Hand-over after the visit to the robotics teaching group

They run school workshops and want a 3D-printed desktop servo robot arm, steered by hand and programmed by pupils. They build the sets themselves with classes from age 12, take them apart again, and expect breakages. Schools must be able to reprint any printed piece on an ordinary machine with a 200 × 200 mm bed. They need 50 sets a year.

What it must do:
- Four driven motions: turn, reach, lift and grip. Whatever it holds must stay level throughout.
- Reach at least 190 mm from the turning axis, and carry 20 g there.
- Turn through at least 160°.
- Pick up pens, pegs and strips up to 10 mm thick and at least 15 mm high from the table, 160 mm from the turning axis.
- Stand free on the table, unclamped, with 20 g at full reach in any direction it turns to.

Limits:
- Base with its boards and plugs within 185 × 140 mm, loose leads aside. Arm with boards at most 300 g, without the hand control.
- Hand control for two thumbs, at most 120 mm long, with at least 300 mm of lead.
- 5 V supply, 15 W in all.
- Lessons of an hour, dry rooms, 15 to 30 °C.
- Built and repaired with a hex key and small screwdrivers. A failed drive must be replaceable.

What it must take: the pupils' own micro:bit, a card of 52 × 42 mm with its edge contacts on a long side, in a silicone cover 57 mm wide. It must come out for other lessons.

Our maker is a small model and prototype workshop with filament, resin and powder printers, a laser cutter, a router, a small mill and lathe, and a sheet bender. It buys moulding, casting and sheet metal outside, and takes hardware and hobby electronics from trade stock.

# The design

**What the arm has to hold**

1. **Load case.** The worst case is 20 g at full reach. I allow 30 g for the claw with its drive, 15 g for the forearm links and 20 g for the upper arm. Small masses far out set both the motor torque and the tipping.

2. **Link length.** Both links are 80 mm between pivots. The upper arm comes down to 21° above level and the elbow opens to 155°. Reach to the jaws' grip is then 11.5 + 80 cos 21° + 80 cos 4° + 49.2 = 215 mm. The table decides the length: 70 mm links would give 196 mm of reach, but would bring the claw down to the table only out to 150 mm. With 80 mm it gets there from 145 to 175 mm.

**Keeping the weight off the shoulder**

3. **Where the elbow drive sits.** With a drive at the elbow, the shoulder would lift claw and load at 154 mm: 0.050 × 9.81 × 0.154 = 0.076 N·m, and about 0.107 N·m with the links and a 9 g servo. A 9 g hobby servo gives about 0.09 N·m continuously and 0.18 at stall. So both servos sit on the turret, facing each other on the shoulder axis. The left one turns a 35 mm crank, and a push rod takes the motion to the forearm's tail.
   - Shoulder: 0.065 × 9.81 × 0.075 + 0.007 for the upper arm = 0.055 N·m.
   - Elbow: 0.050 × 9.81 × 0.080 + 0.006 for the forearm = 0.045 N·m.

4. **Keeping the load level.** A fifth servo at the wrist would add weight at the worst place and need programming. Two rods and a triangle do it instead: turret to triangle, triangle to claw. They form parallelograms with the arm, so the claw only translates.

5. **Links.** All are flat, 3 mm thick. With the elbow closed to 20°, the push rod's lever is 35 sin 20° = 12 mm, so a stalled servo pushes with 0.18 / 0.012 = 15 N. A 7.6 × 3 mm rod, 80 mm long, buckles at about 79 N (E = 3 GPa). At 2 mm thick it would be 23 N, too close.

6. **Upper arm.** Only the right link is driven. Two web plates join it to the left one, 18.2 mm away. Two keys tie the webs together and take a screw from each side.

**Turning without a bearing**

7. **Base axis.** The base servo hangs shaft down in the turret floor, and its double horn is trapped and screwed between base plate and deck. A bearing ring would carry the tilt well, but adds a large bought part. Here the lower edges of the side plates are skids, 0.2 mm above a waxed deck. The arm's tilting moment of about 0.12 N·m, over 24.5 mm, presses them down with 5 N. Dry, at a friction of 0.3 and a mean radius of 35 mm, that drags with 0.05 N·m. The servo manages it, but the deck wants wax.

8. **Standing free.** The feet sit right at the base's side edges, the boards lie behind the turret as ballast, and the base is printed solid. The micro:bit's software must ramp the three arm axes to 120°/s in half a second. At full servo speed the arm would tip. Pupils write their own programs, so the ramp sits in a supplied block library that drives the servos for them. It can't know where a slack arm stands, and the first move would run at full speed, so pupils must hold the arm in a set start pose as the servos come on; what jerk is left is to be tested.

**A claw from one servo**

9. **Grip.** One servo turns the left jaw; gear teeth turn the right one equally. At stall each jaw presses with 0.18 / (2 × 0.0334) = 2.7 N. A 20 g piece at a friction of 0.3 needs 0.33 N. On a 10 mm piece each finger stands about 8° open, too little to squeeze it out.

**Boards, current and leads**

10. **Supply.** Four stalled servos draw 4 × 0.7 = 2.8 A at 4.8 V, so about 2.9 A at 5 V. That goes from a 5 V, 3 A adapter straight into the servo driver's 6 A terminal. The micro:bit's breakout draws its 0.1 A from a separate USB supply, so no USB socket, switch or jumper carries servo current. The breakout's power switch ends the pulses and the servos go slack; there is no separate stop button.

11. **Leads.** The side servos' leads pass round the front of the side plates, through the turret and out of a gate in the left plate. Two twist ties hold the claw's lead to forearm and push rod, with slack at the joints, and it has an extension. Cable ties would have to be cut to change the claw's servo. The thumbsticks hang on jumpers of about 400 mm.

**Bought parts:** four 9 g servos with horns, 29 M2.5 socket screws, four M2 horn screws, tapping screws, feet, foam tape, two twist ties, servo driver, breakout, two thumbstick modules, plugs, leads and a 5 V, 3 A adapter. The micro:bit pulls out of its edge socket.

**Making 38 prints a set**
- Filament printing in PLA. Resin and nylon powder would print these shapes too, but schools couldn't reprint them on their own machines. Moulds for 31 different pieces make no sense at 50 sets.
- Plates and links lie flat on the bed, so link loads run along the layers. The largest, the base plate, is 142 × 109 mm.
- Screws form their own threads in 2.1 mm holes and turn in 2.7 mm ones, both drilled to size in the workshop. There are no nuts to lose.
- Schools needn't drill. A printed hole comes out up to about 0.4 mm too narrow, so the print files come in five sets, with all round holes drawn 0, 0.1, 0.2, 0.3 and 0.4 mm wider. Otherwise the right jaw's 6.2 mm bore could jam on its 6 mm spacer. Each school prints the left arm link, which has both kinds of hole, from every set and keeps to the set whose holes fit the screws.
- Bosses lengthen the thread at the crank, web and main claw screws. Most pivot screws and the side screws have one 3 mm plate, so pupils must not overtighten them.
- Tabs are 0.15 mm clear on each side.

**Order of building**
1. Trap the base horn between base plate and deck; add the feet.
2. Join webs, keys and arm links. Build the crank, and clamp a servo to each side plate.
3. Build the turret round the base servo, hang the upper arm in it, close the sides, and screw it to the base horn from below.
4. Add the left forearm. Build the claw aside with right forearm, front rod and triangle, then pin it on.
5. Fit boards, hand control and leads; tie the claw lead.

For service, a side servo comes out alone once its collar is off. The claw comes away once three pivot screws are out and its lead's ties are untwisted, and the turret after the base horn's screw.

**Check against the brief**
- Four motions: met. Load level: met but for play, as the levelling rods match the 80 mm links; the tilt from 0.2 mm in each pivot is to be worked out.
- Reach 190 mm: met, 215 mm.
- 20 g there: met on torque, 0.055 N·m against 0.09.
- Turn 160°: met, 180°.
- Picking up at 160 mm: met. The claw's heel touches first, with the jaws 6.4 mm up, so flat things stay on the table. The band is only 30 mm deep.
- Pieces to 10 mm thick: met, with 8° of the jaws' 70°.
- Standing free: to be tested. I estimate the centre of mass 6 mm inside the feet, and tipping at about 30 g.
- Base 185 × 140 mm: met, about 165 × 125 mm with plugs and cover.
- Mass 300 g: not yet shown. Solid prints, bought parts, micro:bit and cover come to about 270 g before leads; to be weighed, and the turret printed with less infill if it is over.
- Hand control 120 mm, lead 300 mm: met, 106 mm and about 400 mm.
- 5 V, 15 W: just missed on catalogue figures, 14.6 W with all servos stalled and 0.5 W for the logic. The servo supply needs a current limit below 2.9 A, which isn't in the model yet; the draw is to be measured.
- Hour-long lessons, 15 to 30 °C: missed for a lasting stall of the claw. The arm's holding torque is within the continuous rating; the claw servo's heat while it grips, and wear of the skids and plastic gears, are to be tested. Gripping at stall takes 0.18 N·m, twice the continuous rating, so the library closes the jaws only just past a set thickness. If a pupil sets it too small, the servo still stalls, and a resettable fuse in the claw's extension must end that. Its size has to be found by trial: it must carry the servo's running current at 30 °C, and trip at 0.7 A before the motor is harmed.
- 200 mm bed, replaceable drives, removable micro:bit: met.
- Taking apart again: open. How often a thread in one 3 mm plate can be reused has to be tried; if it strips too soon, that plate needs a boss.
- Hex key and screwdrivers only: met. The claw lead's twist ties open by hand. With print files 0.1 mm apart, a reprinted round hole comes within 0.1 / 2 = 0.05 mm of its size undrilled, though pivots may gain play.
- 50 sets a year: 1,900 prints, suited to this process.

The model has the holes of the first print set only, and doesn't have the claw's fuse yet.

Weak spots still to mend: the jumper plugs are unkeyed. None carries servo current, but the driver's plug, set one pin over, puts the servos' 5 V on the micro:bit's 3.3 V line. That V+ pin must be cut off and the plugs keyed before release. The deck's screws must stay 5 mm long, as a longer one can reach the left skid's track, until the deck's holes are closed at the top.

design.py (build123d, millimetres) builds the pieces and their assembly, and ends with product, the parts list, where each made piece names the folder of its shop programs. Its other words: bodies: what moves as one, the first standing still; joins: how the copies of a body hold; joints: a tree, each at 0 in the pose drawn; holds_by: the pair that keeps a setting, or hand, or load; loops: pins that close a linkage; couples: gears, screws, belts and cables; cables: drawn only; order: each copy with the way it comes from, and how far; show: about six seconds of the product at work; beside: lies by the product; in_place: wound, tied or threaded where it sits; yearly: how many are made in a year; spec: the ratings, loads, sizes and flows of such a product; drives: what moves each axis; tools: tool points with their payload. Part 1 of 2:

FILE: design.py
"""Printed edition: a four-servo desktop arm with its boards and hand controller."""

from math import acos, atan2, cos, degrees, dist, radians, sin, tan

from build123d import *


# ---- Plates and fits
T = 3  # every plate and link but the turret floor
FIT = 0.15  # each side of a tab
SLOT = T + 2 * FIT  # slot for a tab
PLAY = 0.2  # between two plates that turn on each other
HEAD_PLAY = 0.05  # under the head of a pivot screw
EDGE = 0.3  # chamfer on the mouths of holes and slots
PILOT_D = 2.1  # an M2.5 screw forms its thread in it
FREE_D = 2.7  # an M2.5 screw turns in it
NUT_D, NUT_H = 5, 2  # a boss of two diameters, which lengthens a formed thread to two diameters

# ---- Screws: ISO 4762 M2.5, ISO 7045 M2, pan-head tapping screws 1.9 and 2.2
SCREW_D, SCREW_PITCH, HEAD_D, HEAD_H, KEY_AF = 2.5, 0.45, 4.5, 2.5, 2
SCREW_LENGTHS = (5, 6, 8, 10, 12, 16)  # the shortest hold the deck, and end under the track of the left side plate
HORN_SCREW = (2, 4, 4, 1.6)  # thread, length, head diameter, head height
SHELL_SCREW = (2.2, 9.5, 4.2, 1.8)
SERVO_SCREW, SERVO_PILOT_D = (1.9, 6.5, 3.6, 1.6), 1.5  # the pointed screws that come with the servos

# ---- SG90 servo: z is the output's axis, z = 0 the ears' face on the shaft side, the lead leaves at +x
SERVO_L, SERVO_W = 22.2, 11.8
SERVO_MID = (SERVO_W - SERVO_L) / 2  # middle of the case
EAR_SPAN, EAR_T, EAR_PITCH, EAR_HOLE = 32, 2.5, 28, 2
SERVO_BACK, SERVO_FRONT, BOSS_TOP = 19, 4, 7.7  # bottom cap, gear cover and boss from z = 0
BOSS_D, IDLER_D, IDLER_X = 11.6, 5.6, -6.4
GEAR_D, GEAR_T = 9, 2  # the output gear, which keeps the shaft under the gear cover
CAP_H, CAP_NOTCH, CAP_NOTCH_H = 4.5, 2.8, 1.2
CAP_SCREWS = [(SERVO_MID + s * (SERVO_L - CAP_NOTCH) / 2, -s * (SERVO_W - CAP_NOTCH) / 2) for s in (1, -1)]
LEAD_Z = 2.8 - SERVO_BACK
SPLINE_D, SPLINE_ROOT, SPLINE_TEETH, SPLINE_TOP = 4.8, 4.3, 21, 11
HUB_D, HUB_LOW, HORN_TOP, HORN_T = 6.9, 8.3, 12.4, 1.4
HORN_REACH, HORN_ROOT_W, HORN_TIP_W, HORN_RECESS = 16, 5.2, 3.8, 0.7
HORN_FIT = 0.1  # each side of a horn in its cut-out
HORN_HOLES, HORN_SCREW_R = range(6, HORN_REACH, 2), 12  # along an arm; the base horn is screwed through one of them
WINDOW = (SERVO_L + 0.6, SERVO_W + 0.6)  # servo bay
CLAMP_PITCH = 18.4  # a collar's two screws
LEAD_NOTCH = (2.2, 5.4)

# ---- Base: x forward from the base axis
FOOT_D, FOOT_H = 10, 3
BASE_FRONT, BASE_REAR, BASE_W, BASE_R = 41, -101, 94, 9
SHELF_GAP_X, SHELF_GAP_W = (-92, -43), 42
LEDGE = (-52, 4)  # corner of the ledge under the breakout's front edge
SHELF_HOLE = (-96, 22)
WING_FRONT, WING_Y, BED_Y, BED = -47, -62, -45, (48, 30, 6)  # the shelf runs on under the micro:bit, whose cover lies on a raised bed
DECK_REAR, DECK_FRONT, DECK_W, DECK_BULGE = -41.5, 28, 92, 39.5
DECK_SCREWS = [(0, 24.5), (0, -24.5)]
DECK_SEAT_SLACK = 0.8  # the second boss's seat is so much longer toward and away from the first
HORN_SCREWS = [(0, HORN_SCREW_R), (0, -HORN_SCREW_R)]
FOOT_Y, WING_FOOT_Y = (BASE_W - FOOT_D) / 2, WING_Y + FOOT_D / 2  # at the very edge, against tipping
FEET = [(BASE_FRONT - BASE_R, FOOT_Y), (BASE_FRONT - BASE_R, -FOOT_Y), (BASE_REAR + BASE_R, FOOT_Y), (BASE_REAR + BASE_R, WING_FOOT_Y), (WING_FRONT - FOOT_D / 2, WING_FOOT_Y)]
DECK_Z = FOOT_H + T

# ---- Turret: x forward from the base axis, y from the turret's middle, heights from the floor's top
FLOOR_Z = DECK_Z + HORN_TOP - HORN_T
FLOOR_T, TURRET_L, INNER_Y = 1.6, 59, 22.5
OUTER_Y = INNER_Y + T
AXIS_Y = 6.5  # the base servo's shaft
CROSS_X, CROSS_H, CROSS_TAB_H, CROSS_FOOT_Y, CROSS_FOOT_W = 25.8, 19.4, 7.4, 12.5, 8.5
EAR_SCREWS = [(0, AXIS_Y + SERVO_MID + s * EAR_PITCH / 2) for s in (1, -1)]  # through the base servo's ears
EAR_BOSS_D, EAR_BOSS_H = 4.4, 2.8  # under the floor
BAR_Y, BAR_H, HOOK_X, HOOK_W, HOOK_DROP = 16.8, 7, 29.7, 4, 4.8
BAR_LOW, BAR_TOP = 4.4, 10.5  # a bar slides in over the head of an ear screw
SIDE_SCREW_ROOM = 13  # from under a side screw's head: its slot runs on past the bar and clears the tip
FLOOR_TABS = {"left": (15, 12), "right": (12, 10), "rear": (-14.5, 13.5)}  # middle, length
SIDE_LOW = DECK_Z + T + PLAY - FLOOR_Z  # the side plates are skids on the waxed deck: they take the arm's tilt off the servo's shaft
SIDE_TOP, SIDE_R, SIDE_NOSE_R = 54, 5, 11
LEAD_GATE = (8, 8.5)  # over the rear floor tab
UPRIGHT_TABS = [(15, 10.5), (-15.5, 8.5)]
UPRIGHT_END_H, UPRIGHT_R, UPRIGHT_WINDOW, UPRIGHT_WINDOW_AT = 14, 8, (10, 7.5), (14.5, 7.5)
SHOULDER_X, SHOULDER_H = 11.5, 41
CLAMP_X = 2.4
COLLAR_X, COLLAR_W, COLLAR_NOSE_R, COLLAR_R = (-15, 23.5), 24, 9, 3.5

# ---- Linkage
LINK, TAIL = 80, 35
ROD_W, ARM_W, ARM_HUB_R, ELBOW_R = 7.6, 8.6, 5.8, 4.6
REAR_PIVOT, FRONT_PIVOT = (-36.5, 17.5), (11, 17)  # the triangle's corners from the elbow
TRIANGLE_R, TRIANGLE_HOLLOWS = 4.2, (75, 115, 28)  # top, rear and front edge
MARK_R = 2.2  # the triangular holes that pair the front rod with its corner
WEB_MID, WEB_TAB_AT, WEB_TAB_L, WEB_END, WEB_W = 43.3, 13.8, 9.6, 33.6, 18.2
WEB_WINDOW, WEB_WINDOW_AT = (6, 8.4), 26.5
KEY_AT, KEY_L, KEY_BACK, KEY_EYE_R, KEY_GAP = 11.8, 7, 4, 3, 0.8
WEB_PAD = 0.6  # under each cross screw's head: it keeps their tips 1.4 apart
SHOULDER_SINK = 1.2  # the shoulder screw's head lies so deep in its link, 1.25 clear of the elbow's horn screw
CRANK_NOSE, CRANK_HUB_R, CRANK_NOSE_R, CRANK_TAIL_R, CRANK_SCREW = 15, 6.3, 4.6, 4, -17.5
CRANK_LUG, CRANK_LUG_R = (-25, 4.3), 3.2

# ---- Layers across the arm: the y of each plate's left face
ARM_Y = -2.5  # middle of web and claw
LEFT_ARM_Y = ARM_Y + WEB_W / 2 + T
RIGHT_ARM_Y = ARM_Y - WEB_W / 2
UPRIGHT_Y = LEFT_ARM_Y - T - PLAY
LEFT_FORE_Y = LEFT_ARM_Y + T + PLAY
CRANK_Y = LEFT_FORE_Y + T
RIGHT_FORE_Y = RIGHT_ARM_Y - T - PLAY
TRIANGLE_Y = RIGHT_FORE_Y - T - PLAY
SPACER_D, ROD_SPACER_H = 8.4, INNER_Y + RIGHT_FORE_Y - T - PLAY

# ---- Claw: x and z from the wrist pivot, y from the claw's middle
MODULE, TEETH, PRESSURE_ANGLE, BACKLASH, ADDENDUM, DEDENDUM = 2, 9, 25, 0.25, 0.85, 1.15
JAW_X, JAW_Y = 15.8, MODULE * TEETH / 2
CLAW_COLLAR_Z = 5.4
CLAW_SERVO_Z = CLAW_COLLAR_Z - EAR_T
LOCK_Z = CLAW_SERVO_Z - BOSS_TOP - T
JAW_Z = LOCK_Z - PLAY - T
LOWER_Z = JAW_Z - PLAY - T
CLAW_FRONT, CLAW_REAR, CLAW_W, CLAW_R, CLAW_WING_R = 28.4, 2.7, 40, 9.5, 12
CLAW_TAIL, COLLAR_TAIL, COLLAR_EYE = -3.2, -6.5, (5.4, 10)
TAIL_SCREW_X, CLAW_SPACER_D, HEAD_SINK = 0.6, 6, 1.4
JAW_BORE = CLAW_SPACER_D + PLAY  # the right jaw turns on a spacer
CLAW_SCREWS, LOWER_SCREWS = [(JAW_X + s * CLAMP_PITCH / 2, 0) for s in (1, -1)], [(JAW_X, -JAW_Y), (TAIL_SCREW_X, 0)]
WRIST_REAR, WRIST_SPINE, WRIST_NECK, WRIST_FOOT, WRIST_FRONT, WRIST_PEG = -3.2, 3, 5, 5, 9.6, 2.2
JAW_L, JAW_OUT, JAW_IN, JAW_KNEE, JAW_BITE = 41, 3.7, -4.2, 28.4, 30
JAW_NOTCHES, JAW_NOTCH_R = (33.4, 35.7, 37.8), 0.75
JAW_SLOT_END = 18  # the horn's cut-out runs on past its tip

# ---- Boards: middles in the base's frame; headers at 2.54 mm
PITCH, PIN, PIN_H, STRIP_H, PLUG_H, PCB_T, TAPE_T, WIRE_D = 2.54, 0.64, 6, 2.5, 14, 1.6, 1.6, 1.2
BOARD_Z = DECK_Z + TAPE_T
PWM_AT, PWM_SIZE, PWM_HOLES = (-76.2, 35.8), (62.2, 25.4), (55.9, 19)
PWM_SCREW = (PWM_AT[0] + PWM_HOLES[0] / 2, PWM_AT[1] - PWM_HOLES[1] / 2)  # only the front inner hole has one
PWM_ROWS = [-5.5 - k * PITCH for k in range(3)]  # signal, supply, ground
PWM_COLUMNS = [(5 * group + k - 9) * PITCH for group in range(4) for k in range(4)]
PWM_END_X, PWM_INLET_Z = 29.2, PCB_T + STRIP_H / 2
TERMINAL_PITCH, TERMINAL_Y, TERMINAL_Z = 3.5, 8.9, PCB_T + 2.6  # the servo supply's two screws, and the height of its wires
BREAKOUT_AT, BREAKOUT_SIZE = (-73.4, -8.8), (55, 35)
BREAKOUT_ROWS = [0.5 + k * PITCH for k in range(3)]
BREAKOUT_COLUMNS = [(k - 9.5) * PITCH for k in range(20)]
SOCKET, SOCKET_Y, CARD_DEPTH = (57, 10.6, 7.6), -12.7, 6.5
SWITCH_AT, USB_Y, USB_Z, USB = (-17.5, 11.5), 12, 3, (6.8, 1.8)  # micro-USB B
JACK_AT, JACK = (18, 12.5), (11, 6, 4)  # the unused 3.5 mm sound socket
GRIP = 0.04  # a socket's springs on its pin, card or plug
CARD, CARD_Z = (51.6, 42), PCB_T + SOCKET[2] / 2  # micro:bit; its edge lies on y = 0
BUTTONS, BUTTON = [(20.3, -21), (-20.3, -21)], 6.2
COVER_W, COVER_Y, COVER_Z, COVER_EAR_Y, COVER_NOTCH_Y = 57, (-8, -43.6), (-4.6, 3.4), -54.4, -34.5
TAPE = (30, 5)  # thick enough to lift the solder tails off the shelf
PWM_TAPES, BREAKOUT_TAPES = [(-76, 34, 0), (-76, 42.5, 0)], [(-72, -23.6, 0), (-96.5, -9, 90), (-48.8, -11.2, 90)]  # x, y and turn

# ---- Hand controller
PAD_AT, PAD_ANGLE = (-140.4, 83.8), 54
PAD_L, PAD_W, PAD_H, PAD_R, PAD_WALL, PAD_EDGE = 106, 38, 17.8, 11, 1.6, 2
WAIST_W, WAIST_X, WAIST_R, WAIST_FLARE = 19, (6, 15.3), 9, 9
STICK_X, STICK_HOLE, PLUG_SLOT = 31.7, 26.2, (13.4, 3.6)
STICK_BOARD, STICK_HOLES, STICK_Z, POST_D = (26, 34), (20, 26), 3.8, 5  # KY-023 thumbstick module
STICK_PIVOT_Z, DOME_R, THUMB_D, THUMB_Z = 8, 13.5, 19, 26  # above the board's underside
STICK_HEADER_Y, STICK_PIN_Z = -13, PCB_T + STRIP_H / 2 + 0.6  # its pins stand out past the board, into the shell's slot
STICK_SCREWS = [(s * STICK_X + a * STICK_HOLES[0] / 2, b * STICK_HOLES[1] / 2) for s in (1, -1) for a in (1, -1) for b in (1, -1)]
PAD_SCREW_SEAT, STICK_TRAVEL = 2.2, 25

# ---- Twist ties, 2.5 x 50: they open by hand
TIE_W, TIE_T, TIE_TWIST, FOREARM_TIE, ROD_TIE = 2.5, 0.9, (0.7, 2.4, 1.8), 34.5, 46  # the twist is drawn in slices of this size

# ---- Pose: degrees up from forward
ARM_ANGLE, FOREARM_ANGLE, BASE_ANGLE = 129, -12, 3


# ======== Outlines and features that several pieces share


def toward(start, length, angle):
    return (start[0] + length * cos(radians(angle)), start[1] + length * sin(radians(angle)))


def outline(*corners):
    """A polygon through (x, y) or (x, y, corner radius)."""
    with BuildSketch(mode=Mode.PRIVATE) as shape:
        with BuildLine():
            Polyline(*[c[:2] for c in corners], close=True)
        make_face()
        for x, y, radius in (c for c in corners if len(c) == 3):
            fillet(shape.vertices().sort_by_distance((x, y, 0))[0], radius)
    return shape.sketch


def mirrored(half):
    """The corners of an outline that is symmetric about x."""
    return [*half, *[(c[0], -c[1], *c[2:]) for c in reversed(half)]]


def tapered(x0, r0, x1, r1):
    """Two round ends on the x axis, joined by straight flanks."""
    lean = degrees(acos((r0 - r1) / (x1 - x0)))
    with BuildSketch(mode=Mode.PRIVATE) as shape:
        with BuildLine():
            a, b, c, d = toward((x0, 0), r0, lean), toward((x0, 0), r0, -lean), toward((x1, 0), r1, -lean), toward((x1, 0), r1, lean)
            ThreePointArc(a, (x0 - r0, 0), b)
            Line(b, c)
            ThreePointArc(c, (x1 + r1, 0), d)
            Line(d, a)
        make_face()
    return shape.sketch


def horn_outline(arms=1, grow=0.0, reach=HORN_REACH):
    tip = reach - HORN_TIP_W / 2
    tip_w = HORN_ROOT_W - (HORN_ROOT_W - HORN_TIP_W) * tip / (HORN_REACH - HORN_TIP_W / 2)
    with BuildSketch(mode=Mode.PRIVATE) as shape:
        Circle(HUB_D / 2 + grow)
        for k in range(arms):
            add(tapered(0, HORN_ROOT_W / 2 + grow, tip, tip_w / 2 + grow), rotation=180 * k)
    return shape.sketch


def spline_outline():
    return outline(*[toward((0, 0), (SPLINE_ROOT if k % 2 else SPLINE_D) / 2, 180 * k / SPLINE_TEETH) for k in range(2 * SPLINE_TEETH)])


def cut(*shapes):
    """Takes rectangles (x, y, length, width) out of the open sketch."""
    for x, y, length, width in shapes:
        with Locations((x, y)):
            Rectangle(length, width, mode=Mode.SUBTRACT)


def holes(d, *places):
    with Locations(*places):
        Circle(d / 2, mode=Mode.SUBTRACT)


def mark(place, angle):
    """A triangular hole that points along angle."""
    add(outline(*[(*toward(place, MARK_R, angle + 120 * k), 0.3) for k in range(3)]), mode=Mode.SUBTRACT)


def tab(x, y, length, width):
    """A tab with its corners eased, as a lead-in."""
    with Locations((x, y)):
        RectangleRounded(length, width, 0.5)


def blend(sketch, radius, *places):
    for x, y in places:
        fillet(sketch.vertices().sort_by_distance((x, y, 0))[0], radius)


def plate(profile, thickness=T, entries=(0,)):
    """A flat print with chamfered holes and slots. Pilot holes are chamfered only on the faces that screws enter, at the heights in entries."""
    with BuildPart(mode=Mode.PRIVATE) as piece:
        extrude(profile, amount=thickness, dir=(0, 0, 1))
        mouths = [edge for face in piece.faces().filter_by(Plane.XY) for wire in face.inner_wires() for edge in wire.edges()]
        is_pilot = lambda edge: edge.is_closed and round(2 * edge.radius, 1) == PILOT_D
        chamfer([edge for edge in mouths if not is_pilot(edge) or round(edge.center().Z) in entries], EDGE)
    return piece.part


LOW = (Align.CENTER, Align.CENTER, Align.MIN)


def block(x, y, z, length, width, height, mode=Mode.ADD):
    with Locations((x, y, z)):
        Box(length, width, height, align=LOW, mode=mode)


def peg(x, y, z, d, height, mode=Mode.ADD):
    with Locations((x, y, z)):
        Cylinder(d / 2, height, align=LOW, mode=mode)


def boss(x, y, z, height=NUT_H):
    """A boss on the face at z, with a pilot hole through boss and plate. A negative height hangs under the plate."""
    with Locations(Location((x, y, z), (0 if height > 0 else 180, 0, 0))):
        Cylinder(NUT_D / 2, abs(height), align=LOW)
        with Locations((0, 0, abs(height))):
            CounterSinkHole(PILOT_D / 2, PILOT_D / 2 + EDGE, abs(height) + T, counter_sink_angle=90)


def boss_seat(x, y, z):
    """The recess that a boss stands in, from z upward."""
    peg(x, y, z, NUT_D + 2 * FIT, NUT_H, Mode.SUBTRACT)


# ======== Base


def make_base_plate():
    (rear, front), half, side = SHELF_GAP_X, SHELF_GAP_W / 2, BASE_W / 2
    with BuildSketch() as profile:
        add(outline((BASE_FRONT, side, BASE_R), (BASE_REAR, side, BASE_R), (BASE_REAR, WING_Y, BASE_R), (WING_FRONT, WING_Y, FOOT_D / 2), (WING_FRONT, -side, 3), (BASE_FRONT, -side, BASE_R)))
        add(outline((rear, half, 3), (rear, -half, 3), (LEDGE[0], -half, 3), (*LEDGE, 3), (front, LEDGE[1], 3), (front, half, 3)), mode=Mode.SUBTRACT)
        holes(FREE_D, *DECK_SCREWS, SHELF_HOLE)
        holes(HEAD_D, (0, 0))  # for the horn's screw
    with BuildPart() as base:
        add(plate(profile.sketch))
        with BuildSketch(Plane.XY.offset(T)):  # seat of the double horn
            add(horn_outline(2, HORN_FIT), rotation=90)
        extrude(amount=-HORN_T, mode=Mode.SUBTRACT)
        with Locations(*[Location((x, y, 0), (180, 0, 0)) for x, y in HORN_SCREWS]):
            CounterSinkHole(EAR_HOLE / 2, EAR_HOLE / 2 + EDGE, T, counter_sink_angle=90)
        with BuildSketch(Plane.XY.offset(T)):  # a press on a button doesn't lever the card in its socket
            with Locations((BREAKOUT_AT[0], BED_Y)):
                RectangleRounded(*BED)
        extrude(amount=TAPE_T + CARD_Z + COVER_Z[0])
        boss_seat(*DECK_SCREWS[0], T - NUT_H)  # this seat locates the deck
        with BuildSketch(Plane.XY.offset(T)):  # and this one only keeps it from turning
            with Locations(DECK_SCREWS[1]):
                SlotCenterToCenter(DECK_SEAT_SLACK, NUT_D + 2 * FIT, rotation=90)
        extrude(amount=-NUT_H, mode=Mode.SUBTRACT)
        boss(*PWM_SCREW, T, TAPE_T)  # under the driver
    return base.part


def make_deck_plate():
    """Shuts the horn into the base plate and takes the horn's two screws; its round front is the track of the side plates."""
    meet = (DECK_BULGE**2 - DECK_FRONT**2) ** 0.5
    with BuildSketch() as profile:
        with Locations(((DECK_FRONT + DECK_REAR) / 2, 0)):
            RectangleRounded(DECK_FRONT - DECK_REAR, DECK_W, BASE_R)
        Circle(DECK_BULGE)
        blend(profile, 12, (DECK_FRONT, meet), (DECK_FRONT, -meet))
        SlotCenterPoint((DECK_REAR, 0), (0, 0), HUB_D + 0.4, mode=Mode.SUBTRACT)  # the horn's hub stands in it
        holes(SERVO_PILOT_D, *HORN_SCREWS)
    with BuildPart() as deck:
        extrude(profile.sketch, amount=T, dir=(0, 0, 1))
        for x, y in DECK_SCREWS:  # they locate it on the base plate and take its screws
            boss(x, y, 0, -NUT_H)
    return deck.part


# ======== Turret


def make_turret_floor():
    with BuildSketch() as profile:
        RectangleRounded(TURRET_L, 2 * INNER_Y, 1)
        for name, side in (("left", 1), ("right", -1), ("rear", 1), ("rear", -1)):
            x, length = FLOOR_TABS[name]
            tab(x, side * INNER_Y, length, 2 * T)
        cut((0, AXIS_Y + SERVO_MID, WINDOW[1], WINDOW[0]))
        cut(*[(a * CROSS_X, b * CROSS_FOOT_Y, SLOT, CROSS_FOOT_W + 2 * FIT) for a in (1, -1) for b in (1, -1)])
        cut(*[(x, UPRIGHT_Y - T / 2, length + 2 * FIT, SLOT) for x, length in UPRIGHT_TABS])
    with BuildPart() as floor:
        add(plate(profile.sketch, FLOOR_T))
        for x, y in EAR_SCREWS:  # the base servo is screwed down here
            peg(x, y, -EAR_BOSS_H, EAR_BOSS_D, EAR_BOSS_H)
            with Locations((x, y, FLOOR_T)):
                CounterSinkHole(SERVO_PILOT_D / 2, SERVO_PILOT_D / 2 + EDGE, FLOOR_T + EAR_BOSS_H, counter_sink_angle=90)
    return floor.part


def make_upright():
    """Bridges the base servo and carries the left shoulder pivot."""
    end, pivot = CROSS_X + T / 2, (SHOULDER_X, SHOULDER_H)
    front, rear = toward(pivot, UPRIGHT_R, 8), toward(pivot, UPRIGHT_R, 145)
    with BuildSketch() as profile:
        with BuildLine():
            Polyline((-12, 25), (-12, UPRIGHT_END_H), (-end, UPRIGHT_END_H), (-end, 0), (end, 0), (end, UPRIGHT_END_H), (end - T - 1, UPRIGHT_END_H), front)
            RadiusArc(front, rear, -UPRIGHT_R)
            RadiusArc(rear, (-12, 25), 38)
        make_face()
        for x, length in UPRIGHT_TABS:
            tab(x, 0, length, 2 * FLOOR_T)
        cut((0, 0, WINDOW[1], 2 * (SERVO_BACK + FIT)))
        cut(*[(s * UPRIGHT_WINDOW_AT[0], UPRIGHT_WINDOW_AT[1], *UPRIGHT_WINDOW) for s in (1, -1)])  # the leads pass here
        holes(PILOT_D, pivot)
    with BuildPart() as upright:
        add(plate(profile.sketch))
    return upright.part


def make_cross_plate():
    seat, reliefs = UPRIGHT_Y - T / 2, (UPRIGHT_END_H - 0.6, UPRIGHT_END_H - 6.5)
    with BuildSketch() as profile:
        Rectangle(2 * INNER_Y, CROSS_H, align=(Align.CENTER, Align.MIN))
        tab(0, CROSS_H - CROSS_TAB_H / 2, 2 * OUTER_Y, CROSS_TAB_H)
        for side in (1, -1):
            tab(side * CROSS_FOOT_Y, 0, CROSS_FOOT_W, 2 * FLOOR_T)
            cut((side * BAR_Y, (BAR_LOW + BAR_TOP) / 2, SLOT, BAR_TOP - BAR_LOW + 2 * FIT), (side * OUTER_Y, BAR_H, 2 * SIDE_SCREW_ROOM, FREE_D))  # bar and its screw
            for height in reliefs:  # relief cuts beside the upright
                with Locations(Location((seat + side * 2.9, height - 2), side * -55)):
                    SlotOverall(6.5, 1, mode=Mode.SUBTRACT)
        cut((seat, 0, SLOT, 2 * UPRIGHT_END_H))
        blend(profile, 0.35, *[(seat + side * SLOT / 2, height - 1.1) for side in (1, -1) for height in reliefs])
    with BuildPart() as cross:
        extrude(profile.sketch, amount=T)
    return cross.part


def make_hooked_bar():
    """Passes through both cross plates, hooks under the floor and is the nut of two side screws."""
    nose, lip = HOOK_X + HOOK_W, HOOK_X - 2
    with BuildSketch() as profile:
        add(outline((-TURRET_L / 2, BAR_LOW, 1.5), (HOOK_X, BAR_LOW), (HOOK_X, -FLOOR_T - FIT), (lip, -FLOOR_T - FIT, 0.5), (lip, -HOOK_DROP, 1),
                    (nose, -HOOK_DROP, 2), (nose, BAR_TOP, 1), (-TURRET_L / 2, BAR_TOP, 1.5)))
        holes(PILOT_D, (CROSS_X, BAR_H), (-CROSS_X, BAR_H))
    with BuildPart() as bar:
        add(plate(profile.sketch))
    return bar.part


def side_profile(side):
    half, ear = TURRET_L / 2, (SHOULDER_X + REAR_PIVOT[0], SHOULDER_H + REAR_PIVOT[1])
    ear_r = ear[0] + half
    rear = [(-half, SIDE_TOP, SIDE_R)] if side == "left" else [(ear[0] + ear_r, SIDE_TOP, 4), (ear[0] + ear_r, ear[1]), (-half, ear[1])]
    with BuildSketch(mode=Mode.PRIVATE) as profile:
        add(outline((-half, SIDE_LOW, SIDE_R), (half, SIDE_LOW, SIDE_R), (half, SIDE_TOP, SIDE_NOSE_R), *rear))
        if side == "right":  # the rear rod's ear
            with Locations(ear):
                Circle(ear_r)
            holes(FREE_D, ear)
        cut((SHOULDER_X + SERVO_MID, SHOULDER_H, *WINDOW))
        cut(*[(s * CROSS_X, CROSS_H - CROSS_TAB_H / 2, SLOT, CROSS_TAB_H + 2 * FIT) for s in (1, -1)])
        cut(*[(FLOOR_TABS[name][0], -FLOOR_T / 2, FLOOR_TABS[name][1] + 2 * FIT, FLOOR_T + 2 * FIT) for name in (side, "rear")])
        cut((FLOOR_TABS["rear"][0], LEAD_GATE[1] / 2, *LEAD_GATE))
        holes(FREE_D, (CROSS_X, BAR_H), (-CROSS_X, BAR_H))
        holes(PILOT_D, *[(CLAMP_X, SHOULDER_H + s * CLAMP_PITCH / 2) for s in (1, -1)])  # the collar's screws
    return profile.sketch


def make_left_side_plate():
    with BuildPart() as side:
        add(plate(side_profile("left")))
    return side.part


def make_right_side_plate():
    with BuildPart() as side:
        add(plate(side_profile("right"), entries=(T,)))
    return side.part


def make_servo_collar():
    """Bears on the servo's ears alone, so that its two screws clamp them whatever their thickness."""
    rear, front = COLLAR_X
    with BuildSketch() as profile:
        add(outline(*mirrored([(front, COLLAR_W / 2, COLLAR_NOSE_R), (rear, COLLAR_W / 2, COLLAR_R)])))
        cut((SHOULDER_X + SERVO_MID, 0, *WINDOW), (SHOULDER_X + SERVO_W / 2, 0, 2 * LEAD_NOTCH[0], LEAD_NOTCH[1]))
        cut((rear, 0, 5, 4.6), (rear + 3.6, 0, 2.8, 7.6))  # keeper for spare lead
        holes(FREE_D, (CLAMP_X, CLAMP_PITCH / 2), (CLAMP_X, -CLAMP_PITCH / 2))
    with BuildPart() as collar:
        add(plate(profile.sketch))
    return collar.part


# ======== Linkage: each link lies along x from its first pivot


def web_seats():
    cut(*[(WEB_MID + s * WEB_TAB_AT, 0, WEB_TAB_L + 2 * FIT, SLOT) for s in (1, -1)])
    holes(FREE_D, (WEB_MID, 0))


def web_pad(z):
    """The seat of a cross screw's head, from z upward."""
    peg(WEB_MID, 0, z, HEAD_D, WEB_PAD)
    peg(WEB_MID, 0, z, FREE_D, WEB_PAD, Mode.SUBTRACT)


def make_left_arm_link():
    with BuildSketch() as profile:
        SlotCenterPoint((LINK / 2, 0), (LINK, 0), ARM_W)
        web_seats()
        holes(FREE_D, (0, 0))
        holes(PILOT_D, (LINK, 0))
    with BuildPart() as link:
        add(plate(profile.sketch))
        web_pad(-WEB_PAD)
        peg(0, 0, 0, HEAD_D + 0.5, SHOULDER_SINK, Mode.SUBTRACT)
    return link.part


def make_right_arm_link():
    with BuildSketch() as profile:
        add(tapered(0, ARM_HUB_R, LINK, ARM_W / 2))
        add(horn_outline(1, HORN_FIT), mode=Mode.SUBTRACT)
        web_seats()
        holes(PILOT_D, (LINK, 0))
    with BuildPart() as link:
        add(plate(profile.sketch, entries=(T,)))
        web_pad(T)
    return link.part


def make_web_plate():
    """Two lie end to end, with the cross screws between them; x runs from those screws."""
    start, keys = FREE_D / 2, 2 * T + KEY_GAP
    with BuildSketch() as profile:
        with Locations(((start + WEB_END) / 2, 0)):
            RectangleRounded(WEB_END - start, WEB_W, 0.6)
        tab(WEB_TAB_AT, 0, WEB_TAB_L, WEB_W + 2 * T)
        cut((0, 0, 2 * (KEY_EYE_R + FIT), keys), (0, 0, NUT_D + 2 * FIT, keys + 2 * NUT_H), (KEY_AT, 0, KEY_L + 2 * FIT, keys))
        with Locations((WEB_WINDOW_AT, 0)):
            RectangleRounded(*WEB_WINDOW, 1.2, mode=Mode.SUBTRACT)
    with BuildPart() as web:
        add(plate(profile.sketch))
    return web.part


def make_web_key():
    """Its two prongs tie the web plates together; its eye is the nut of a cross screw."""
    with BuildSketch() as profile:
        with Locations((0, -(T + KEY_BACK) / 2)):  # the back
            RectangleRounded(2 * KEY_AT + KEY_L + 3, KEY_BACK, 1.5)
        for x in (KEY_AT, -KEY_AT):
            tab(x, 0, KEY_L, T + 1.6)
        RectangleRounded(2 * KEY_EYE_R, 2 * KEY_EYE_R + 1.6, 1.6)
    with BuildPart() as key:
        extrude(profile.sketch, amount=T, dir=(0, 0, 1))
        boss(0, 0, 0, -NUT_H)
    return key.part


def crank_profile():
    x, y = CRANK_LUG
    with BuildSketch(mode=Mode.PRIVATE) as profile:
        add(tapered(-TAIL, CRANK_TAIL_R, 0, CRANK_TAIL_R))
        add(tapered(0, CRANK_HUB_R, CRANK_NOSE, CRANK_NOSE_R))
        with Locations(CRANK_LUG):
            Circle(CRANK_LUG_R)
        blend(profile, 3, (x - CRANK_LUG_R, CRANK_TAIL_R), (x + CRANK_LUG_R, CRANK_TAIL_R), (-5, CRANK_TAIL_R), (-5, -CRANK_TAIL_R))
        holes(FREE_D, (-TAIL, 0))
    return profile.sketch


def make_crank():
    with BuildSketch() as profile:
        add(crank_profile())
        add(horn_outline(1, HORN_FIT), mode=Mode.SUBTRACT)
        holes(FREE_D, (CRANK_SCREW, 0))
    with BuildPart() as crank:
        add(plate(profile.sketch))
        boss_seat(CRANK_SCREW, 0, T - NUT_H)
    return crank.part


def make_crank_backing():
    with BuildSketch() as profile:
        add(crank_profile())
        holes(HEAD_D + 0.5, (0, 0))  # room for the heads of the shoulder and horn screws
    with BuildPart() as backing:
        add(plate(profile.sketch))
        boss(CRANK_SCREW, 0, 0, -NUT_H)  # dowels it to the crank
    return backing.part


def rod_profile(first, second):
    with BuildSketch(mode=Mode.PRIVATE) as profile:
        SlotCenterPoint((LINK / 2, 0), (LINK, 0), ROD_W)
        holes(first, (0, 0))
        holes(second, (LINK, 0))
    return profile.sketch


def make_rod():
    """Push rod of the elbow, and rear levelling rod."""
    with BuildPart() as rod:
        add(plate(rod_profile(PILOT_D, PILOT_D)))
    return rod.part


def make_front_rod():
    with BuildSketch() as profile:
        add(rod_profile(PILOT_D, FREE_D))
        mark((7, 0), 180)
    with BuildPart() as rod:
        add(plate(profile.sketch, entries=(T,)))
        boss_seat(LINK, 0, 0)
    return rod.part


def make_right_forearm():
    with BuildPart() as link:
        add(plate(rod_profile(FREE_D, FREE_D)))
    return link.part


def make_left_forearm():
    with BuildSketch() as profile:
        SlotCenterPoint(((LINK - TAIL) / 2, 0), (LINK, 0), ROD_W)
        Circle(ELBOW_R)
        blend(profile, 4, *[(a * 2.6, b * ROD_W / 2) for a in (1, -1) for b in (1, -1)])
        holes(FREE_D, (-TAIL, 0), (0, 0), (LINK, 0))
    with BuildPart() as link:
        add(plate(profile.sketch))
    return link.part


def make_triangle():
    """Three round corners, joined by hollow arcs that touch them."""
    corners, touches = [FRONT_PIVOT, REAR_PIVOT, (0, 0)], []
    for a, b, radius in zip(corners, corners[1:] + corners[:1], TRIANGLE_HOLLOWS):
        way, lean = degrees(atan2(b[1] - a[1], b[0] - a[0])), degrees(acos(dist(a, b) / 2 / (radius + TRIANGLE_R)))
        touches.append((toward(a, TRIANGLE_R, way - lean), toward(b, TRIANGLE_R, way + 180 + lean)))
    with BuildSketch() as profile:
        with BuildLine():
            for (start, end), (following, _), radius in zip(touches, touches[1:] + touches[:1], TRIANGLE_HOLLOWS):
                hollow = RadiusArc(start, end, radius)
                TangentArc(end, following, tangent=hollow % 1)
        make_face()
        holes(FREE_D, *corners)
        mark(toward(FRONT_PIVOT, 6.5, 205), 25)
    with BuildPart() as triangle:
        add(plate(profile.sketch))
    return triangle.part


def ring(d, height):
    with BuildSketch(mode=Mode.PRIVATE) as profile:
        Circle(d / 2)
        holes(FREE_D, (0, 0))
    return plate(profile.sketch, height)


def make_rod_spacer():
    with BuildPart() as spacer:
        add(ring(SPACER_D, ROD_SPACER_H))
    return spacer.part


# ======== Claw


def claw_profile(tail, slot_end):
    """Collar, locking plate and lower plate: two slots take the wrist pieces, and a tail lies between them."""
    with BuildSketch(mode=Mode.PRIVATE) as profile:
        add(outline(*mirrored([(CLAW_FRONT, CLAW_W / 2, CLAW_R), (CLAW_REAR, CLAW_W / 2, CLAW_WING_R)])))
        add(outline(*mirrored([(JAW_X, WEB_W / 2 - FIT), (tail, WEB_W / 2 - FIT, 2.5)])))
        cut(*[(0, s * (WEB_W + T) / 2, 2 * (slot_end + FIT), SLOT) for s in (1, -1)])
    return profile.sketch


def make_claw_collar():
    with BuildSketch() as profile:
        add(claw_profile(COLLAR_TAIL, WRIST_NECK))
        cut((JAW_X, JAW_Y + SERVO_MID, WINDOW[1], WINDOW[0]), (JAW_X, JAW_Y + SERVO_W / 2, LEAD_NOTCH[1], 2 * LEAD_NOTCH[0]))
        cut(*[(WRIST_FRONT - WRIST_PEG / 2 + 0.1, s * (WEB_W + T) / 2, WRIST_PEG + 0.4, SLOT) for s in (1, -1)])
        RectangleRounded(*COLLAR_EYE, 1, mode=Mode.SUBTRACT)
        holes(FREE_D, *CLAW_SCREWS)
    with BuildPart() as collar:
        add(plate(profile.sketch))
    return collar.part


def make_locking_plate():
    """Bears on the servo's boss and under the wrist pieces' shoulders: the front screw clamps the servo, the rear one the wrist pieces."""
    with BuildSketch() as profile:
        add(claw_profile(CLAW_TAIL, WRIST_FOOT))
        holes(7.5, (JAW_X, JAW_Y))  # the horn's hub turns in it
        holes(PILOT_D, *LOWER_SCREWS)
    with BuildPart() as lock:
        add(plate(profile.sketch))
        boss(JAW_X, -JAW_Y, T)  # for the right jaw's pivot, under the servo
        for x, y in CLAW_SCREWS:
            boss(x, y, T)
    return lock.part


def make_lower_plate():
    with BuildSketch() as profile:
        add(claw_profile(CLAW_TAIL, WRIST_SPINE))
        holes(HEAD_D, (JAW_X, JAW_Y))  # a driver reaches the horn's screw
        holes(FREE_D, *LOWER_SCREWS)
    with BuildPart() as lower:
        add(plate(profile.sketch))
        for x, y in LOWER_SCREWS:
            peg(x, y, 0, HEAD_D + 2 * FIT, HEAD_SINK, Mode.SUBTRACT)
    return lower.part


def make_claw_spacer():
    """The lower plate's screws clamp through two of these, so that they can't pinch the jaws."""
    with BuildPart() as spacer:
        add(ring(CLAW_SPACER_D, T + 2 * PLAY))
    return spacer.part


def wrist_corners():
    """From the heel round the foot, past the three plates, to the neck over the collar."""
    under, shoulder, peg = LOWER_Z - FIT, LOCK_Z + T, CLAW_COLLAR_Z + T - 1
    return [(WRIST_REAR, under - T, 2), (WRIST_FOOT, under - T, 1), (WRIST_FOOT, under, 0.5), (WRIST_SPINE, under), (WRIST_SPINE, LOCK_Z),
            (WRIST_FOOT, LOCK_Z, 0.5), (WRIST_FOOT, shoulder), (WRIST_FRONT, shoulder), (WRIST_FRONT, peg, 0.5), (WRIST_FRONT - WRIST_PEG, peg, 0.5),
            (WRIST_FRONT - WRIST_PEG, CLAW_COLLAR_Z), (WRIST_NECK, CLAW_COLLAR_Z)]


def make_left_wrist():
    top = CLAW_COLLAR_Z + T + 0.6
    with BuildSketch() as profile:
        add(outline(*wrist_corners(), (WRIST_NECK, top, 1), (-1, top, 3.5), (-1, 3.6, 2), (WRIST_REAR, 2, 3)))
        holes(PILOT_D, (0, 0))
    with BuildPart() as wrist:
        add(plate(profile.sketch))
    return wrist.part


def make_right_wrist():
    (x, z), r = FRONT_PIVOT, ROD_W / 2
    with BuildSketch() as profile:
        add(outline(*wrist_corners(), (WRIST_NECK, z - r, 3), (x + r, z - r, r - 0.1), (x + r, z + r, r - 0.1), (-1, z + r, 4), (-1, 3.6, 2), (WRIST_REAR, 2, 3)))
        holes(PILOT_D, (0, 0))
    with BuildPart() as wrist:
        add(plate(profile.sketch, entries=(T,)))
        boss(x, z, T)  # inside the front rod's eye: the servo leaves no room for a longer screw
    return wrist.part


def tooth_outline():
    """One involute tooth on +x, stubbed."""
    base, root, tip = JAW_Y * cos(radians(PRESSURE_ANGLE)), JAW_Y - DEDENDUM * MODULE, JAW_Y + ADDENDUM * MODULE
    roll = lambda r: degrees(tan(acos(base / r)) - acos(base / r))
    half = lambda r: 90 / TEETH - degrees(BACKLASH / 4 / JAW_Y) + roll(JAW_Y) - roll(r)
    with BuildSketch(mode=Mode.PRIVATE) as tooth:
        with BuildLine():
            for s in (1, -1):
                ThreePointArc(*[toward((0, 0), r, s * half(r)) for r in (base, (base + tip) / 2, tip)])
                Polyline((0, 0), toward((0, 0), base, s * half(base)))
            Line(toward((0, 0), tip, half(tip)), toward((0, 0), tip, -half(tip)))
        make_face()
    return tooth.sketch, root


def jaw_profile(side):
    """side 1 is the left jaw, -1 the right one. The finger points along x and shuts on the claw's middle."""
    tooth, root = tooth_outline()
    shut, bite = 0.05 - JAW_Y, 0.6 - JAW_Y
    finger = [(0, JAW_OUT + 3), (11, JAW_OUT + 0.6, 12), (18, JAW_OUT, 30), (JAW_KNEE, JAW_OUT, 13), (JAW_L, shut + 0.4), (JAW_L, shut), (JAW_L - 2, shut),
              (JAW_L - 2.6, bite), (JAW_BITE, bite, 1), (JAW_BITE - 3.8, JAW_IN, 8), (0, JAW_IN)]
    with BuildSketch(mode=Mode.PRIVATE) as profile:
        Circle(root)
        for k in range(-1, TEETH - 3):
            add(tooth, rotation=90 + k * 360 / TEETH)
        add(outline(*[(c[0], side * c[1], *c[2:]) for c in finger]))
        blend(profile, 0.5, (6.8, 5.2) if side > 0 else (4.5, -5.8))  # where the last tooth meets the finger
        holes(2 * JAW_NOTCH_R, *[(x, side * bite) for x in JAW_NOTCHES])
    return profile.sketch


def make_left_jaw():
    with BuildSketch() as profile:
        add(jaw_profile(1))
        add(horn_outline(1, HORN_FIT, JAW_SLOT_END), mode=Mode.SUBTRACT)
    with BuildPart() as jaw:
        add(plate(profile.sketch))
    return jaw.part


def make_right_jaw():
    with BuildSketch() as profile:
        add(jaw_profile(-1))
        holes(JAW_BORE, (0, 0))
    with BuildPart() as jaw:
        add(plate(profile.sketch))
    return jaw.part


# ======== Hand controller


def pad_outline(inset=0.0):
    lobe = [(WAIST_X[0], WAIST_W / 2, WAIST_R), (WAIST_X[1], PAD_W / 2, WAIST_FLARE), (PAD_L / 2, PAD_W / 2, PAD_R)]
    with BuildSketch(mode=Mode.PRIVATE) as shape:
        add(outline(*mirrored([*[(-x, y, r) for x, y, r in reversed(lobe)], *lobe])))
        if inset:
            offset(amount=-inset)
    return shape.sketch


def make_controller_shell():
    board_top = STICK_Z + PCB_T
    with BuildPart() as shell:
        extrude(pad_outline(), amount=PAD_H, dir=(0, 0, 1))
        chamfer(shell.edges().group_by(Axis.Z)[-1], PAD_EDGE)  # the round leaves the bed at 45 degrees
        fillet(shell.edges().filter_by_position(Axis.Z, PAD_H - PAD_EDGE - 0.01, PAD_H - PAD_EDGE + 0.01), 4)
        chamfer(shell.edges().group_by(Axis.Z)[0], 2 * EDGE)
        with BuildPart(mode=Mode.SUBTRACT) as room:
            extrude(pad_outline(PAD_WALL), amount=PAD_H - PAD_WALL, dir=(0, 0, 1))
            chamfer(room.edges().group_by(Axis.Z)[-1], PAD_EDGE - 0.8)
        with BuildSketch(Plane.XY.offset(board_top)):  # bosses that bear on the stick boards
            with Locations(*STICK_SCREWS):
                Circle(POST_D / 2)
            with Locations(*[(x, y * (PAD_W - POST_D) / STICK_HOLES[1]) for x, y in STICK_SCREWS]):
                Rectangle(2, 3.4)
            holes(1.7, *STICK_SCREWS)
        extrude(amount=PAD_H - PAD_WALL - board_top)
        with Locations((STICK_X, 0, PAD_H), (-STICK_X, 0, PAD_H)):
            CounterSinkHole(STICK_HOLE / 2, STICK_HOLE / 2 + EDGE, PAD_WALL, counter_sink_angle=90)
        for s in (1, -1):  # for five-way plugs; open to the rim, so that the shell goes down over the sticks' pins
            block(s * STICK_X, -PAD_W / 2, 0, PLUG_SLOT[0], 2 * PAD_WALL + 1, board_top + PLUG_SLOT[1], Mode.SUBTRACT)
    return shell.part


def make_controller_bottom():
    with BuildPart() as bottom:  # lies flush inside the shell, its posts under the stick boards
        extrude(pad_outline(PAD_WALL + 2 * FIT), amount=PAD_WALL, dir=(0, 0, 1))
        chamfer(bottom.edges().group_by(Axis.Z)[-1], EDGE)
        with BuildSketch():
            with Locations(*STICK_SCREWS):
                Circle(POST_D / 2 + 1)
            add(pad_outline(PAD_WALL + 2 * FIT), mode=Mode.INTERSECT)
        extrude(amount=STICK_Z)
        for s in (1, -1):  # tongues that shut the shell's notches up to the boards' top
            block(s * STICK_X, (PAD_WALL - PAD_W) / 2, 0, PLUG_SLOT[0] - 2 * FIT, PAD_WALL, STICK_Z + PCB_T)
            block(s * STICK_X, PAD_WALL - PAD_W / 2, 0, PLUG_SLOT[0] - 2 * FIT, 2 * PAD_WALL, PAD_WALL)
        with Locations(*[Location((x, y, 0), (180, 0, 0)) for x, y in STICK_SCREWS]):
            CounterBoreHole(1.25, 2.25, PAD_SCREW_SEAT)
    return bottom.part


# ======== Bought pieces


def make_cap_screw(length):
    with BuildPart() as screw:
        peg(0, 0, 0, HEAD_D, HEAD_H)
        chamfer(screw.edges().group_by(Axis.Z)[-1], 0.25)
        peg(0, 0, -length, SCREW_D, length)
        chamfer(screw.edges().group_by(Axis.Z)[0], 0.3)
        with BuildSketch(Plane.XY.offset(HEAD_H)):
            RegularPolygon(KEY_AF / 2, 6, major_radius=False)
        extrude(amount=-1.4, mode=Mode.SUBTRACT)
    return screw.part


def make_pan_screw(d, length, head_d, head_h):
    with BuildPart() as screw:
        peg(0, 0, 0, head_d, head_h)
        fillet(screw.edges().group_by(Axis.Z)[-1], head_h / 2)
        if length:
            peg(0, 0, -length, d, length)
            chamfer(screw.edges().group_by(Axis.Z)[0], d / 8)
        for size in ((head_d / 2, d / 4), (d / 4, head_d / 2)):
            block(0, 0, head_h / 2, *size, head_h, Mode.SUBTRACT)
    return screw.part


def make_servo_case():
    with BuildPart() as case:
        block(SERVO_MID, 0, -SERVO_BACK, SERVO_L, SERVO_W, SERVO_BACK + SERVO_FRONT)
        fillet(case.edges().filter_by(Axis.Z), 0.6)
        for z in (CAP_H - SERVO_BACK, -EAR_T - 1):  # seams of bottom cap and gear cover
            with BuildSketch(Plane.XY.offset(z)):
                with Locations((SERVO_MID, 0)):
                    Rectangle(SERVO_L + 1, SERVO_W + 1)
                    Rectangle(SERVO_L - 0.4, SERVO_W - 0.4, mode=Mode.SUBTRACT)
            extrude(amount=0.25, mode=Mode.SUBTRACT)
        with BuildSketch():
            with Locations((SERVO_MID, 0)):
                RectangleRounded(EAR_SPAN, SERVO_W, 0.8)
            holes(EAR_HOLE, *[(SERVO_MID + s * EAR_PITCH / 2, 0) for s in (1, -1)])
            cut(*[(SERVO_MID + s * EAR_SPAN / 2, 0, EAR_SPAN - EAR_PITCH, 1.1) for s in (1, -1)])
        extrude(amount=-EAR_T)
        peg(0, 0, SERVO_FRONT, BOSS_D, BOSS_TOP - SERVO_FRONT)
        peg(IDLER_X, 0, SERVO_FRONT, IDLER_D, BOSS_TOP - SERVO_FRONT)
        peg(0, 0, SERVO_FRONT, SPLINE_D + 0.1, BOSS_TOP, Mode.SUBTRACT)
        peg(0, 0, SERVO_FRONT, GEAR_D + 0.2, GEAR_T + 0.05, Mode.SUBTRACT)
        for x, _ in CAP_SCREWS:
            for _, y in CAP_SCREWS:
                block(x, y, -SERVO_BACK, CAP_NOTCH, CAP_NOTCH, CAP_NOTCH_H, Mode.SUBTRACT)
        block(SERVO_W / 2, 0, LEAD_Z - 0.8, 3, 3 * WIRE_D + 0.6, 1.6, Mode.SUBTRACT)  # the lead's outlet
    return case.part

def make_servo_output():
    with BuildPart() as output:
        peg(0, 0, SERVO_FRONT, GEAR_D, GEAR_T)
        peg(0, 0, SERVO_FRONT, SPLINE_D, HUB_LOW - 0.2 - SERVO_FRONT)
        with BuildSketch(Plane.XY.offset(SPLINE_TOP)):
            add(spline_outline())
        extrude(amount=HUB_LOW - 0.2 - SPLINE_TOP)
        peg(0, 0, SPLINE_TOP - 4.5, HORN_SCREW[0], 4.5, Mode.SUBTRACT)
    return output.part


def make_horn(arms):
    with BuildPart() as horn:
        peg(0, 0, HUB_LOW, HUB_D, HORN_TOP - HUB_LOW)
        with BuildSketch(Plane.XY.offset(HORN_TOP)):
            add(horn_outline(arms))
            holes(1, *[toward((0, 0), r, 180 * k) for k in range(arms) for r in HORN_HOLES if arms == 1 or abs(r - HORN_SCREW_R) > 2])
            if arms == 2:  # opened by its screws
                holes(SERVO_SCREW[0], (HORN_SCREW_R, 0), (-HORN_SCREW_R, 0))
        extrude(amount=-HORN_T)
        with BuildSketch(Plane.XY.offset(HUB_LOW)):
            add(spline_outline())
        extrude(amount=SPLINE_TOP - HUB_LOW, mode=Mode.SUBTRACT)
        with Locations((0, 0, HORN_TOP)):
            CounterBoreHole(1.15, 2.2, HORN_RECESS)
    return horn.part


def make_foot():
    with BuildPart() as foot:
        with Locations((0, 0, -FOOT_H)):
            Cone(FOOT_D / 2 - 0.8, FOOT_D / 2, FOOT_H, align=LOW)
    return foot.part


def make_foam_tape():
    with BuildPart() as tape:
        block(0, 0, 0, *TAPE, TAPE_T)
    return tape.part


def make_twist_tie():
    """Drawn round a link (its section in x and z) and the lead on the link's left face."""
    inside = (ROD_W, T + WIRE_D + 0.1)
    with BuildPart() as tie:
        with BuildSketch(Plane.XZ):
            add(outline((-ROD_W / 2 - TIE_T, T + TIE_T, 1), (-ROD_W / 2 - TIE_T, -0.6, 1), (-2.4, T - inside[1] - TIE_T, 1.5), (2.4, T - inside[1] - TIE_T, 1.5),
                        (ROD_W / 2 + TIE_T, -0.6, 1), (ROD_W / 2 + TIE_T, T + TIE_T, 1)))
            add(outline((-ROD_W / 2, T), (-ROD_W / 2, 0), (-2.1, T - inside[1]), (2.1, T - inside[1]), (ROD_W / 2, 0), (ROD_W / 2, T)), mode=Mode.SUBTRACT)
        extrude(amount=TIE_W / 2, both=True)
        with Locations(*[Location((ROD_W / 2 + 0.3 + (k + 0.5) * TIE_TWIST[0], 0, T - 0.6), (45 * k, 0, 0)) for k in range(5)]):  # its ends, twisted and folded short
            Box(*TIE_TWIST)
    return tie.part


def make_pwm_board():
    """PCA9685 servo driver: the bare board, with its mounting holes and its front row of holes."""
    with BuildPart() as board:
        with BuildSketch():
            RectangleRounded(*PWM_SIZE, 2.8)
            with GridLocations(*PWM_HOLES, 2, 2):
                Circle(1.3, mode=Mode.SUBTRACT)
            holes(1, *[(PWM_END_X, (k - 2.5) * PITCH) for k in range(6)])
        extrude(amount=PCB_T)
    return board.part


def make_pwm_parts():
    """Resistors and address pads."""
    with BuildPart() as parts:
        with BuildSketch(Plane.XY.offset(PCB_T)):
            with Locations((15.5, -0.5), (-15.5, -0.5)):
                with GridLocations(1.8, 2, 8, 2):
                    Rectangle(1, 1.2)
            with Locations((15.5, 8)):
                with GridLocations(2.4, 3, 6, 3):
                    Rectangle(1.5, 1.8)
        extrude(amount=0.4)
    return parts.part


def make_pwm_chip():
    with BuildPart() as chip:  # TSSOP-28
        block(0, 0.7, PCB_T, 4.4, 9.7, 1.1)
        with Locations((0, 0.7, PCB_T)):
            with GridLocations(1, 0.65, 1, 14):
                Box(6.4, 0.3, 0.5, align=LOW)
    return chip.part


def make_pwm_terminal():
    with BuildPart() as terminal:
        with BuildSketch(Plane.YZ):
            add(outline((5.6, PCB_T), (12.4, PCB_T), (12.4, PCB_T + 5.5), (11.2, PCB_T + 8.5), (6.6, PCB_T + 8.5), (5.6, PCB_T + 5.5)))
        extrude(amount=3.7, both=True)
        for x in (TERMINAL_PITCH / 2, -TERMINAL_PITCH / 2):
            peg(x, TERMINAL_Y, PCB_T + 6.5, 2.7, 2, Mode.SUBTRACT)
            peg(x, TERMINAL_Y, PCB_T + 6.5, 2.3, 1)  # its screw's slotted head
            block(x, TERMINAL_Y, PCB_T + 7, 2.4, 0.5, 1, Mode.SUBTRACT)
            block(x, TERMINAL_Y + 1, TERMINAL_Z - 1.4, 2.4, 6, 2.8, Mode.SUBTRACT)
    return terminal.part


def make_pwm_capacitor():
    with BuildPart() as can:  # 470 uF across the servo rail
        peg(-20, 8, PCB_T, 7.5, 11.5)
        fillet(can.edges().group_by(Axis.Z)[-1], 0.6)
        peg(-20, 8, PCB_T + 11.3, 5.4, 0.2, Mode.SUBTRACT)
    return can.part


def make_strip(count):
    """The plastic bar of a pin header, along x."""
    with BuildPart() as strip:
        with BuildSketch():
            Rectangle(count * PITCH, PITCH - 0.8)
            with GridLocations(PITCH, 1, count, 1):
                RegularPolygon(PITCH / 2 - 0.02, 8, major_radius=False, rotation=22.5)
        extrude(amount=STRIP_H)
    return strip.part


def make_pins(columns, rows):
    with BuildPart() as pins:
        with Locations(*[(x, y, STRIP_H) for x in columns for y in rows]):
            Box(PIN, PIN, PIN_H, align=LOW)
    return pins.part


def make_plug(count):
    """A crimp housing for a row of header pins, along x."""
    with BuildPart() as plug:
        block(0, 0, 0, count * PITCH - 0.04, PITCH - 0.04, PLUG_H)
        for k in range(count):
            x = (k - (count - 1) / 2) * PITCH
            block(x, 0, 0, PIN - GRIP, PIN - GRIP, PIN_H + 0.5, Mode.SUBTRACT)
            block(x, 0, PLUG_H - 4, 1.8, 1.8, 4, Mode.SUBTRACT)
    return plug.part


def make_lead_coupling():
    """The claw servo's plug in the shrouded socket of its extension."""
    with BuildPart() as coupling:
        block(0, 0, 0, 3 * PITCH, PITCH, 2 * PLUG_H + 2)
        block(0, 0, 5, 3 * PITCH + 2, PITCH + 1.4, PLUG_H + 4)
        for z in (0, 2 * PLUG_H - 2):
            block(0, 0, z, 3 * PITCH - 0.8, 1.8, 4, Mode.SUBTRACT)
    return coupling.part


def make_breakout_board():
    """Board with the micro:bit's edge socket, the micro-USB socket and a sound socket."""
    with BuildPart() as board:
        with BuildSketch():
            RectangleRounded(*BREAKOUT_SIZE, 1.5)
            holes(4, *[(x, SWITCH_AT[1] + 1) for x in (-9, -0.5, 8)])
        extrude(amount=PCB_T)
        block(0, SOCKET_Y, PCB_T, *SOCKET)
        block(0, SOCKET_Y - SOCKET[1] / 2, CARD_Z - (PCB_T - GRIP) / 2, CARD[0] + 0.2, 2 * CARD_DEPTH, PCB_T - GRIP, Mode.SUBTRACT)
        block(-BREAKOUT_SIZE[0] / 2 + 2.5, USB_Y, PCB_T, 5, 7.6, 2.8)
        block(-BREAKOUT_SIZE[0] / 2, USB_Y, USB_Z - (USB[1] - GRIP) / 2, 8, USB[0] - GRIP, USB[1] - GRIP, Mode.SUBTRACT)
        block(*JACK_AT, PCB_T, *JACK)
        with Locations(Location((JACK_AT[0] + JACK[0] / 2, JACK_AT[1], PCB_T + 2.5), (0, 90, 0))):
            Cylinder(2.5, 5)
            Cylinder(1.8, 9, mode=Mode.SUBTRACT)
        for k in (-1, 0, 1):  # windows of its contacts
            block(JACK_AT[0] - 1 + 3 * k, JACK_AT[1], PCB_T + JACK[2] - 0.4, 1.6, 3, 0.4, Mode.SUBTRACT)
    return board.part


def make_socket_contacts():
    with BuildPart() as contacts:
        back = SOCKET_Y + SOCKET[1] / 2
        with BuildSketch(Plane.YZ):
            add(outline((back, PCB_T + 6), (back + 1.6, PCB_T + 6, 1), (back + 3.4, PCB_T + 0.4), (back + 5, PCB_T + 0.4), (back + 5, PCB_T), (back, PCB_T)))
        leg = extrude(amount=0.25, both=True, mode=Mode.PRIVATE)
        with GridLocations(PITCH / 2, 1, 40, 1):
            add(leg)
    return contacts.part


def make_power_switch():
    with BuildPart() as switch:
        block(*SWITCH_AT, PCB_T, 7, 7, 6)
        fillet(switch.edges().filter_by(Axis.Z), 0.5)
    return switch.part


def make_power_button():
    with BuildPart() as button:
        block(*SWITCH_AT, PCB_T + 6, 4, 3.6, 2)
        block(*SWITCH_AT, PCB_T + 8, 2.6, 2, 3)
    return button.part


def make_usb_plug():
    with BuildPart() as plug:  # micro-B; it goes in toward +x
        block(-8.5, 0, -3, 16, 10.4, 6)
        fillet(plug.edges().filter_by(Axis.X), 2)
        block(1.5, 0, -USB[1] / 2, 4, *USB)
        with Locations(Location((-19.5, 0, 0), (0, 90, 0))):
            Cone(1.9, 2.3, 6)
        with Locations(*[Location((-17.6 - 1.5 * k, 0, 0), (0, 90, 0)) for k in range(4)]):  # ribs of the bend guard
            Cylinder(2.7, 0.8)
    return plug.part


def make_microbit():
    with BuildPart() as card:
        with BuildSketch(Plane.XY.offset(-PCB_T / 2)):
            add(outline((-CARD[0] / 2, 0), (-CARD[0] / 2, -CARD[1], 3), (CARD[0] / 2, -CARD[1], 3), (CARD[0] / 2, 0)))
        extrude(amount=PCB_T)
        for x, y in BUTTONS:
            block(x, y, PCB_T / 2, BUTTON, BUTTON, 2.4)
            peg(x, y, PCB_T / 2, 3.4, 3.6)
    return card.part


def make_cat_cover():
    (near, far), (low, high), half = COVER_Y, COVER_Z, COVER_W / 2
    with BuildPart() as cover:
        with BuildSketch(Plane.XY.offset(low)):
            add(outline((half, near, 1), (-half, near, 1), (-half, far, 2), (half, far, 2)))
        extrude(amount=high - low)
        fillet(cover.edges().group_by(Axis.Z)[-1], 0.8)
        with BuildSketch(Plane.XY.offset(high)):  # the forehead steps down to the ears
            with Locations((0, far + 5 - 110)):
                Circle(110)
        extrude(amount=-1, mode=Mode.SUBTRACT)
        with BuildSketch(Plane.XY.offset(-2)):
            for s in (1, -1):
                add(outline((s * 9, far + 2), (s * 24.6, far + 2), (s * 21, COVER_EAR_Y - 1.5, 1.2), (s * 14.5, far - 6, 15)))
        extrude(amount=3.6)
        with BuildSketch(Plane.XY.offset(-2 + 3.6)):  # the ears' hollows
            for s in (1, -1):
                add(outline((s * 12.5, far - 0.5, 0.5), (s * 21.5, far - 0.5, 0.5), (s * 20, COVER_EAR_Y + 1.5, 0.5)))
        extrude(amount=-0.6, mode=Mode.SUBTRACT)
        for s in (1, -1):  # a notch in each side
            block(s * half, COVER_NOTCH_Y, low, 1, 3, high - low, Mode.SUBTRACT)
        block(0, -CARD[1] / 2, -PCB_T / 2, *CARD, PCB_T, Mode.SUBTRACT)
        with BuildSketch(Plane.XY.offset(high)):  # buttons, lamps and the touch logo as a nose
            with Locations(*BUTTONS):
                Rectangle(BUTTON + 0.4, BUTTON + 0.4)
            with Locations((0, BUTTONS[0][1])):
                with GridLocations(4, 4, 5, 5):
                    Rectangle(1.5, 2)
            with Locations((0, -34)):
                SlotOverall(8, 4.4)
        extrude(amount=-high, mode=Mode.SUBTRACT)
        with BuildSketch(Plane.XY.offset(high)):  # eyes and whiskers
            for s in (1, -1):
                SlotArc(Edge.make_three_point_arc((s * 11, -31.8), (s * 17, -34.2), (s * 23, -31.8)), 1.1)
                with Locations((s * 19, -13)):
                    with GridLocations(1, 2.2, 1, 3):
                        SlotOverall(10, 0.9)
        extrude(amount=-1.2, mode=Mode.SUBTRACT)
    return cover.part
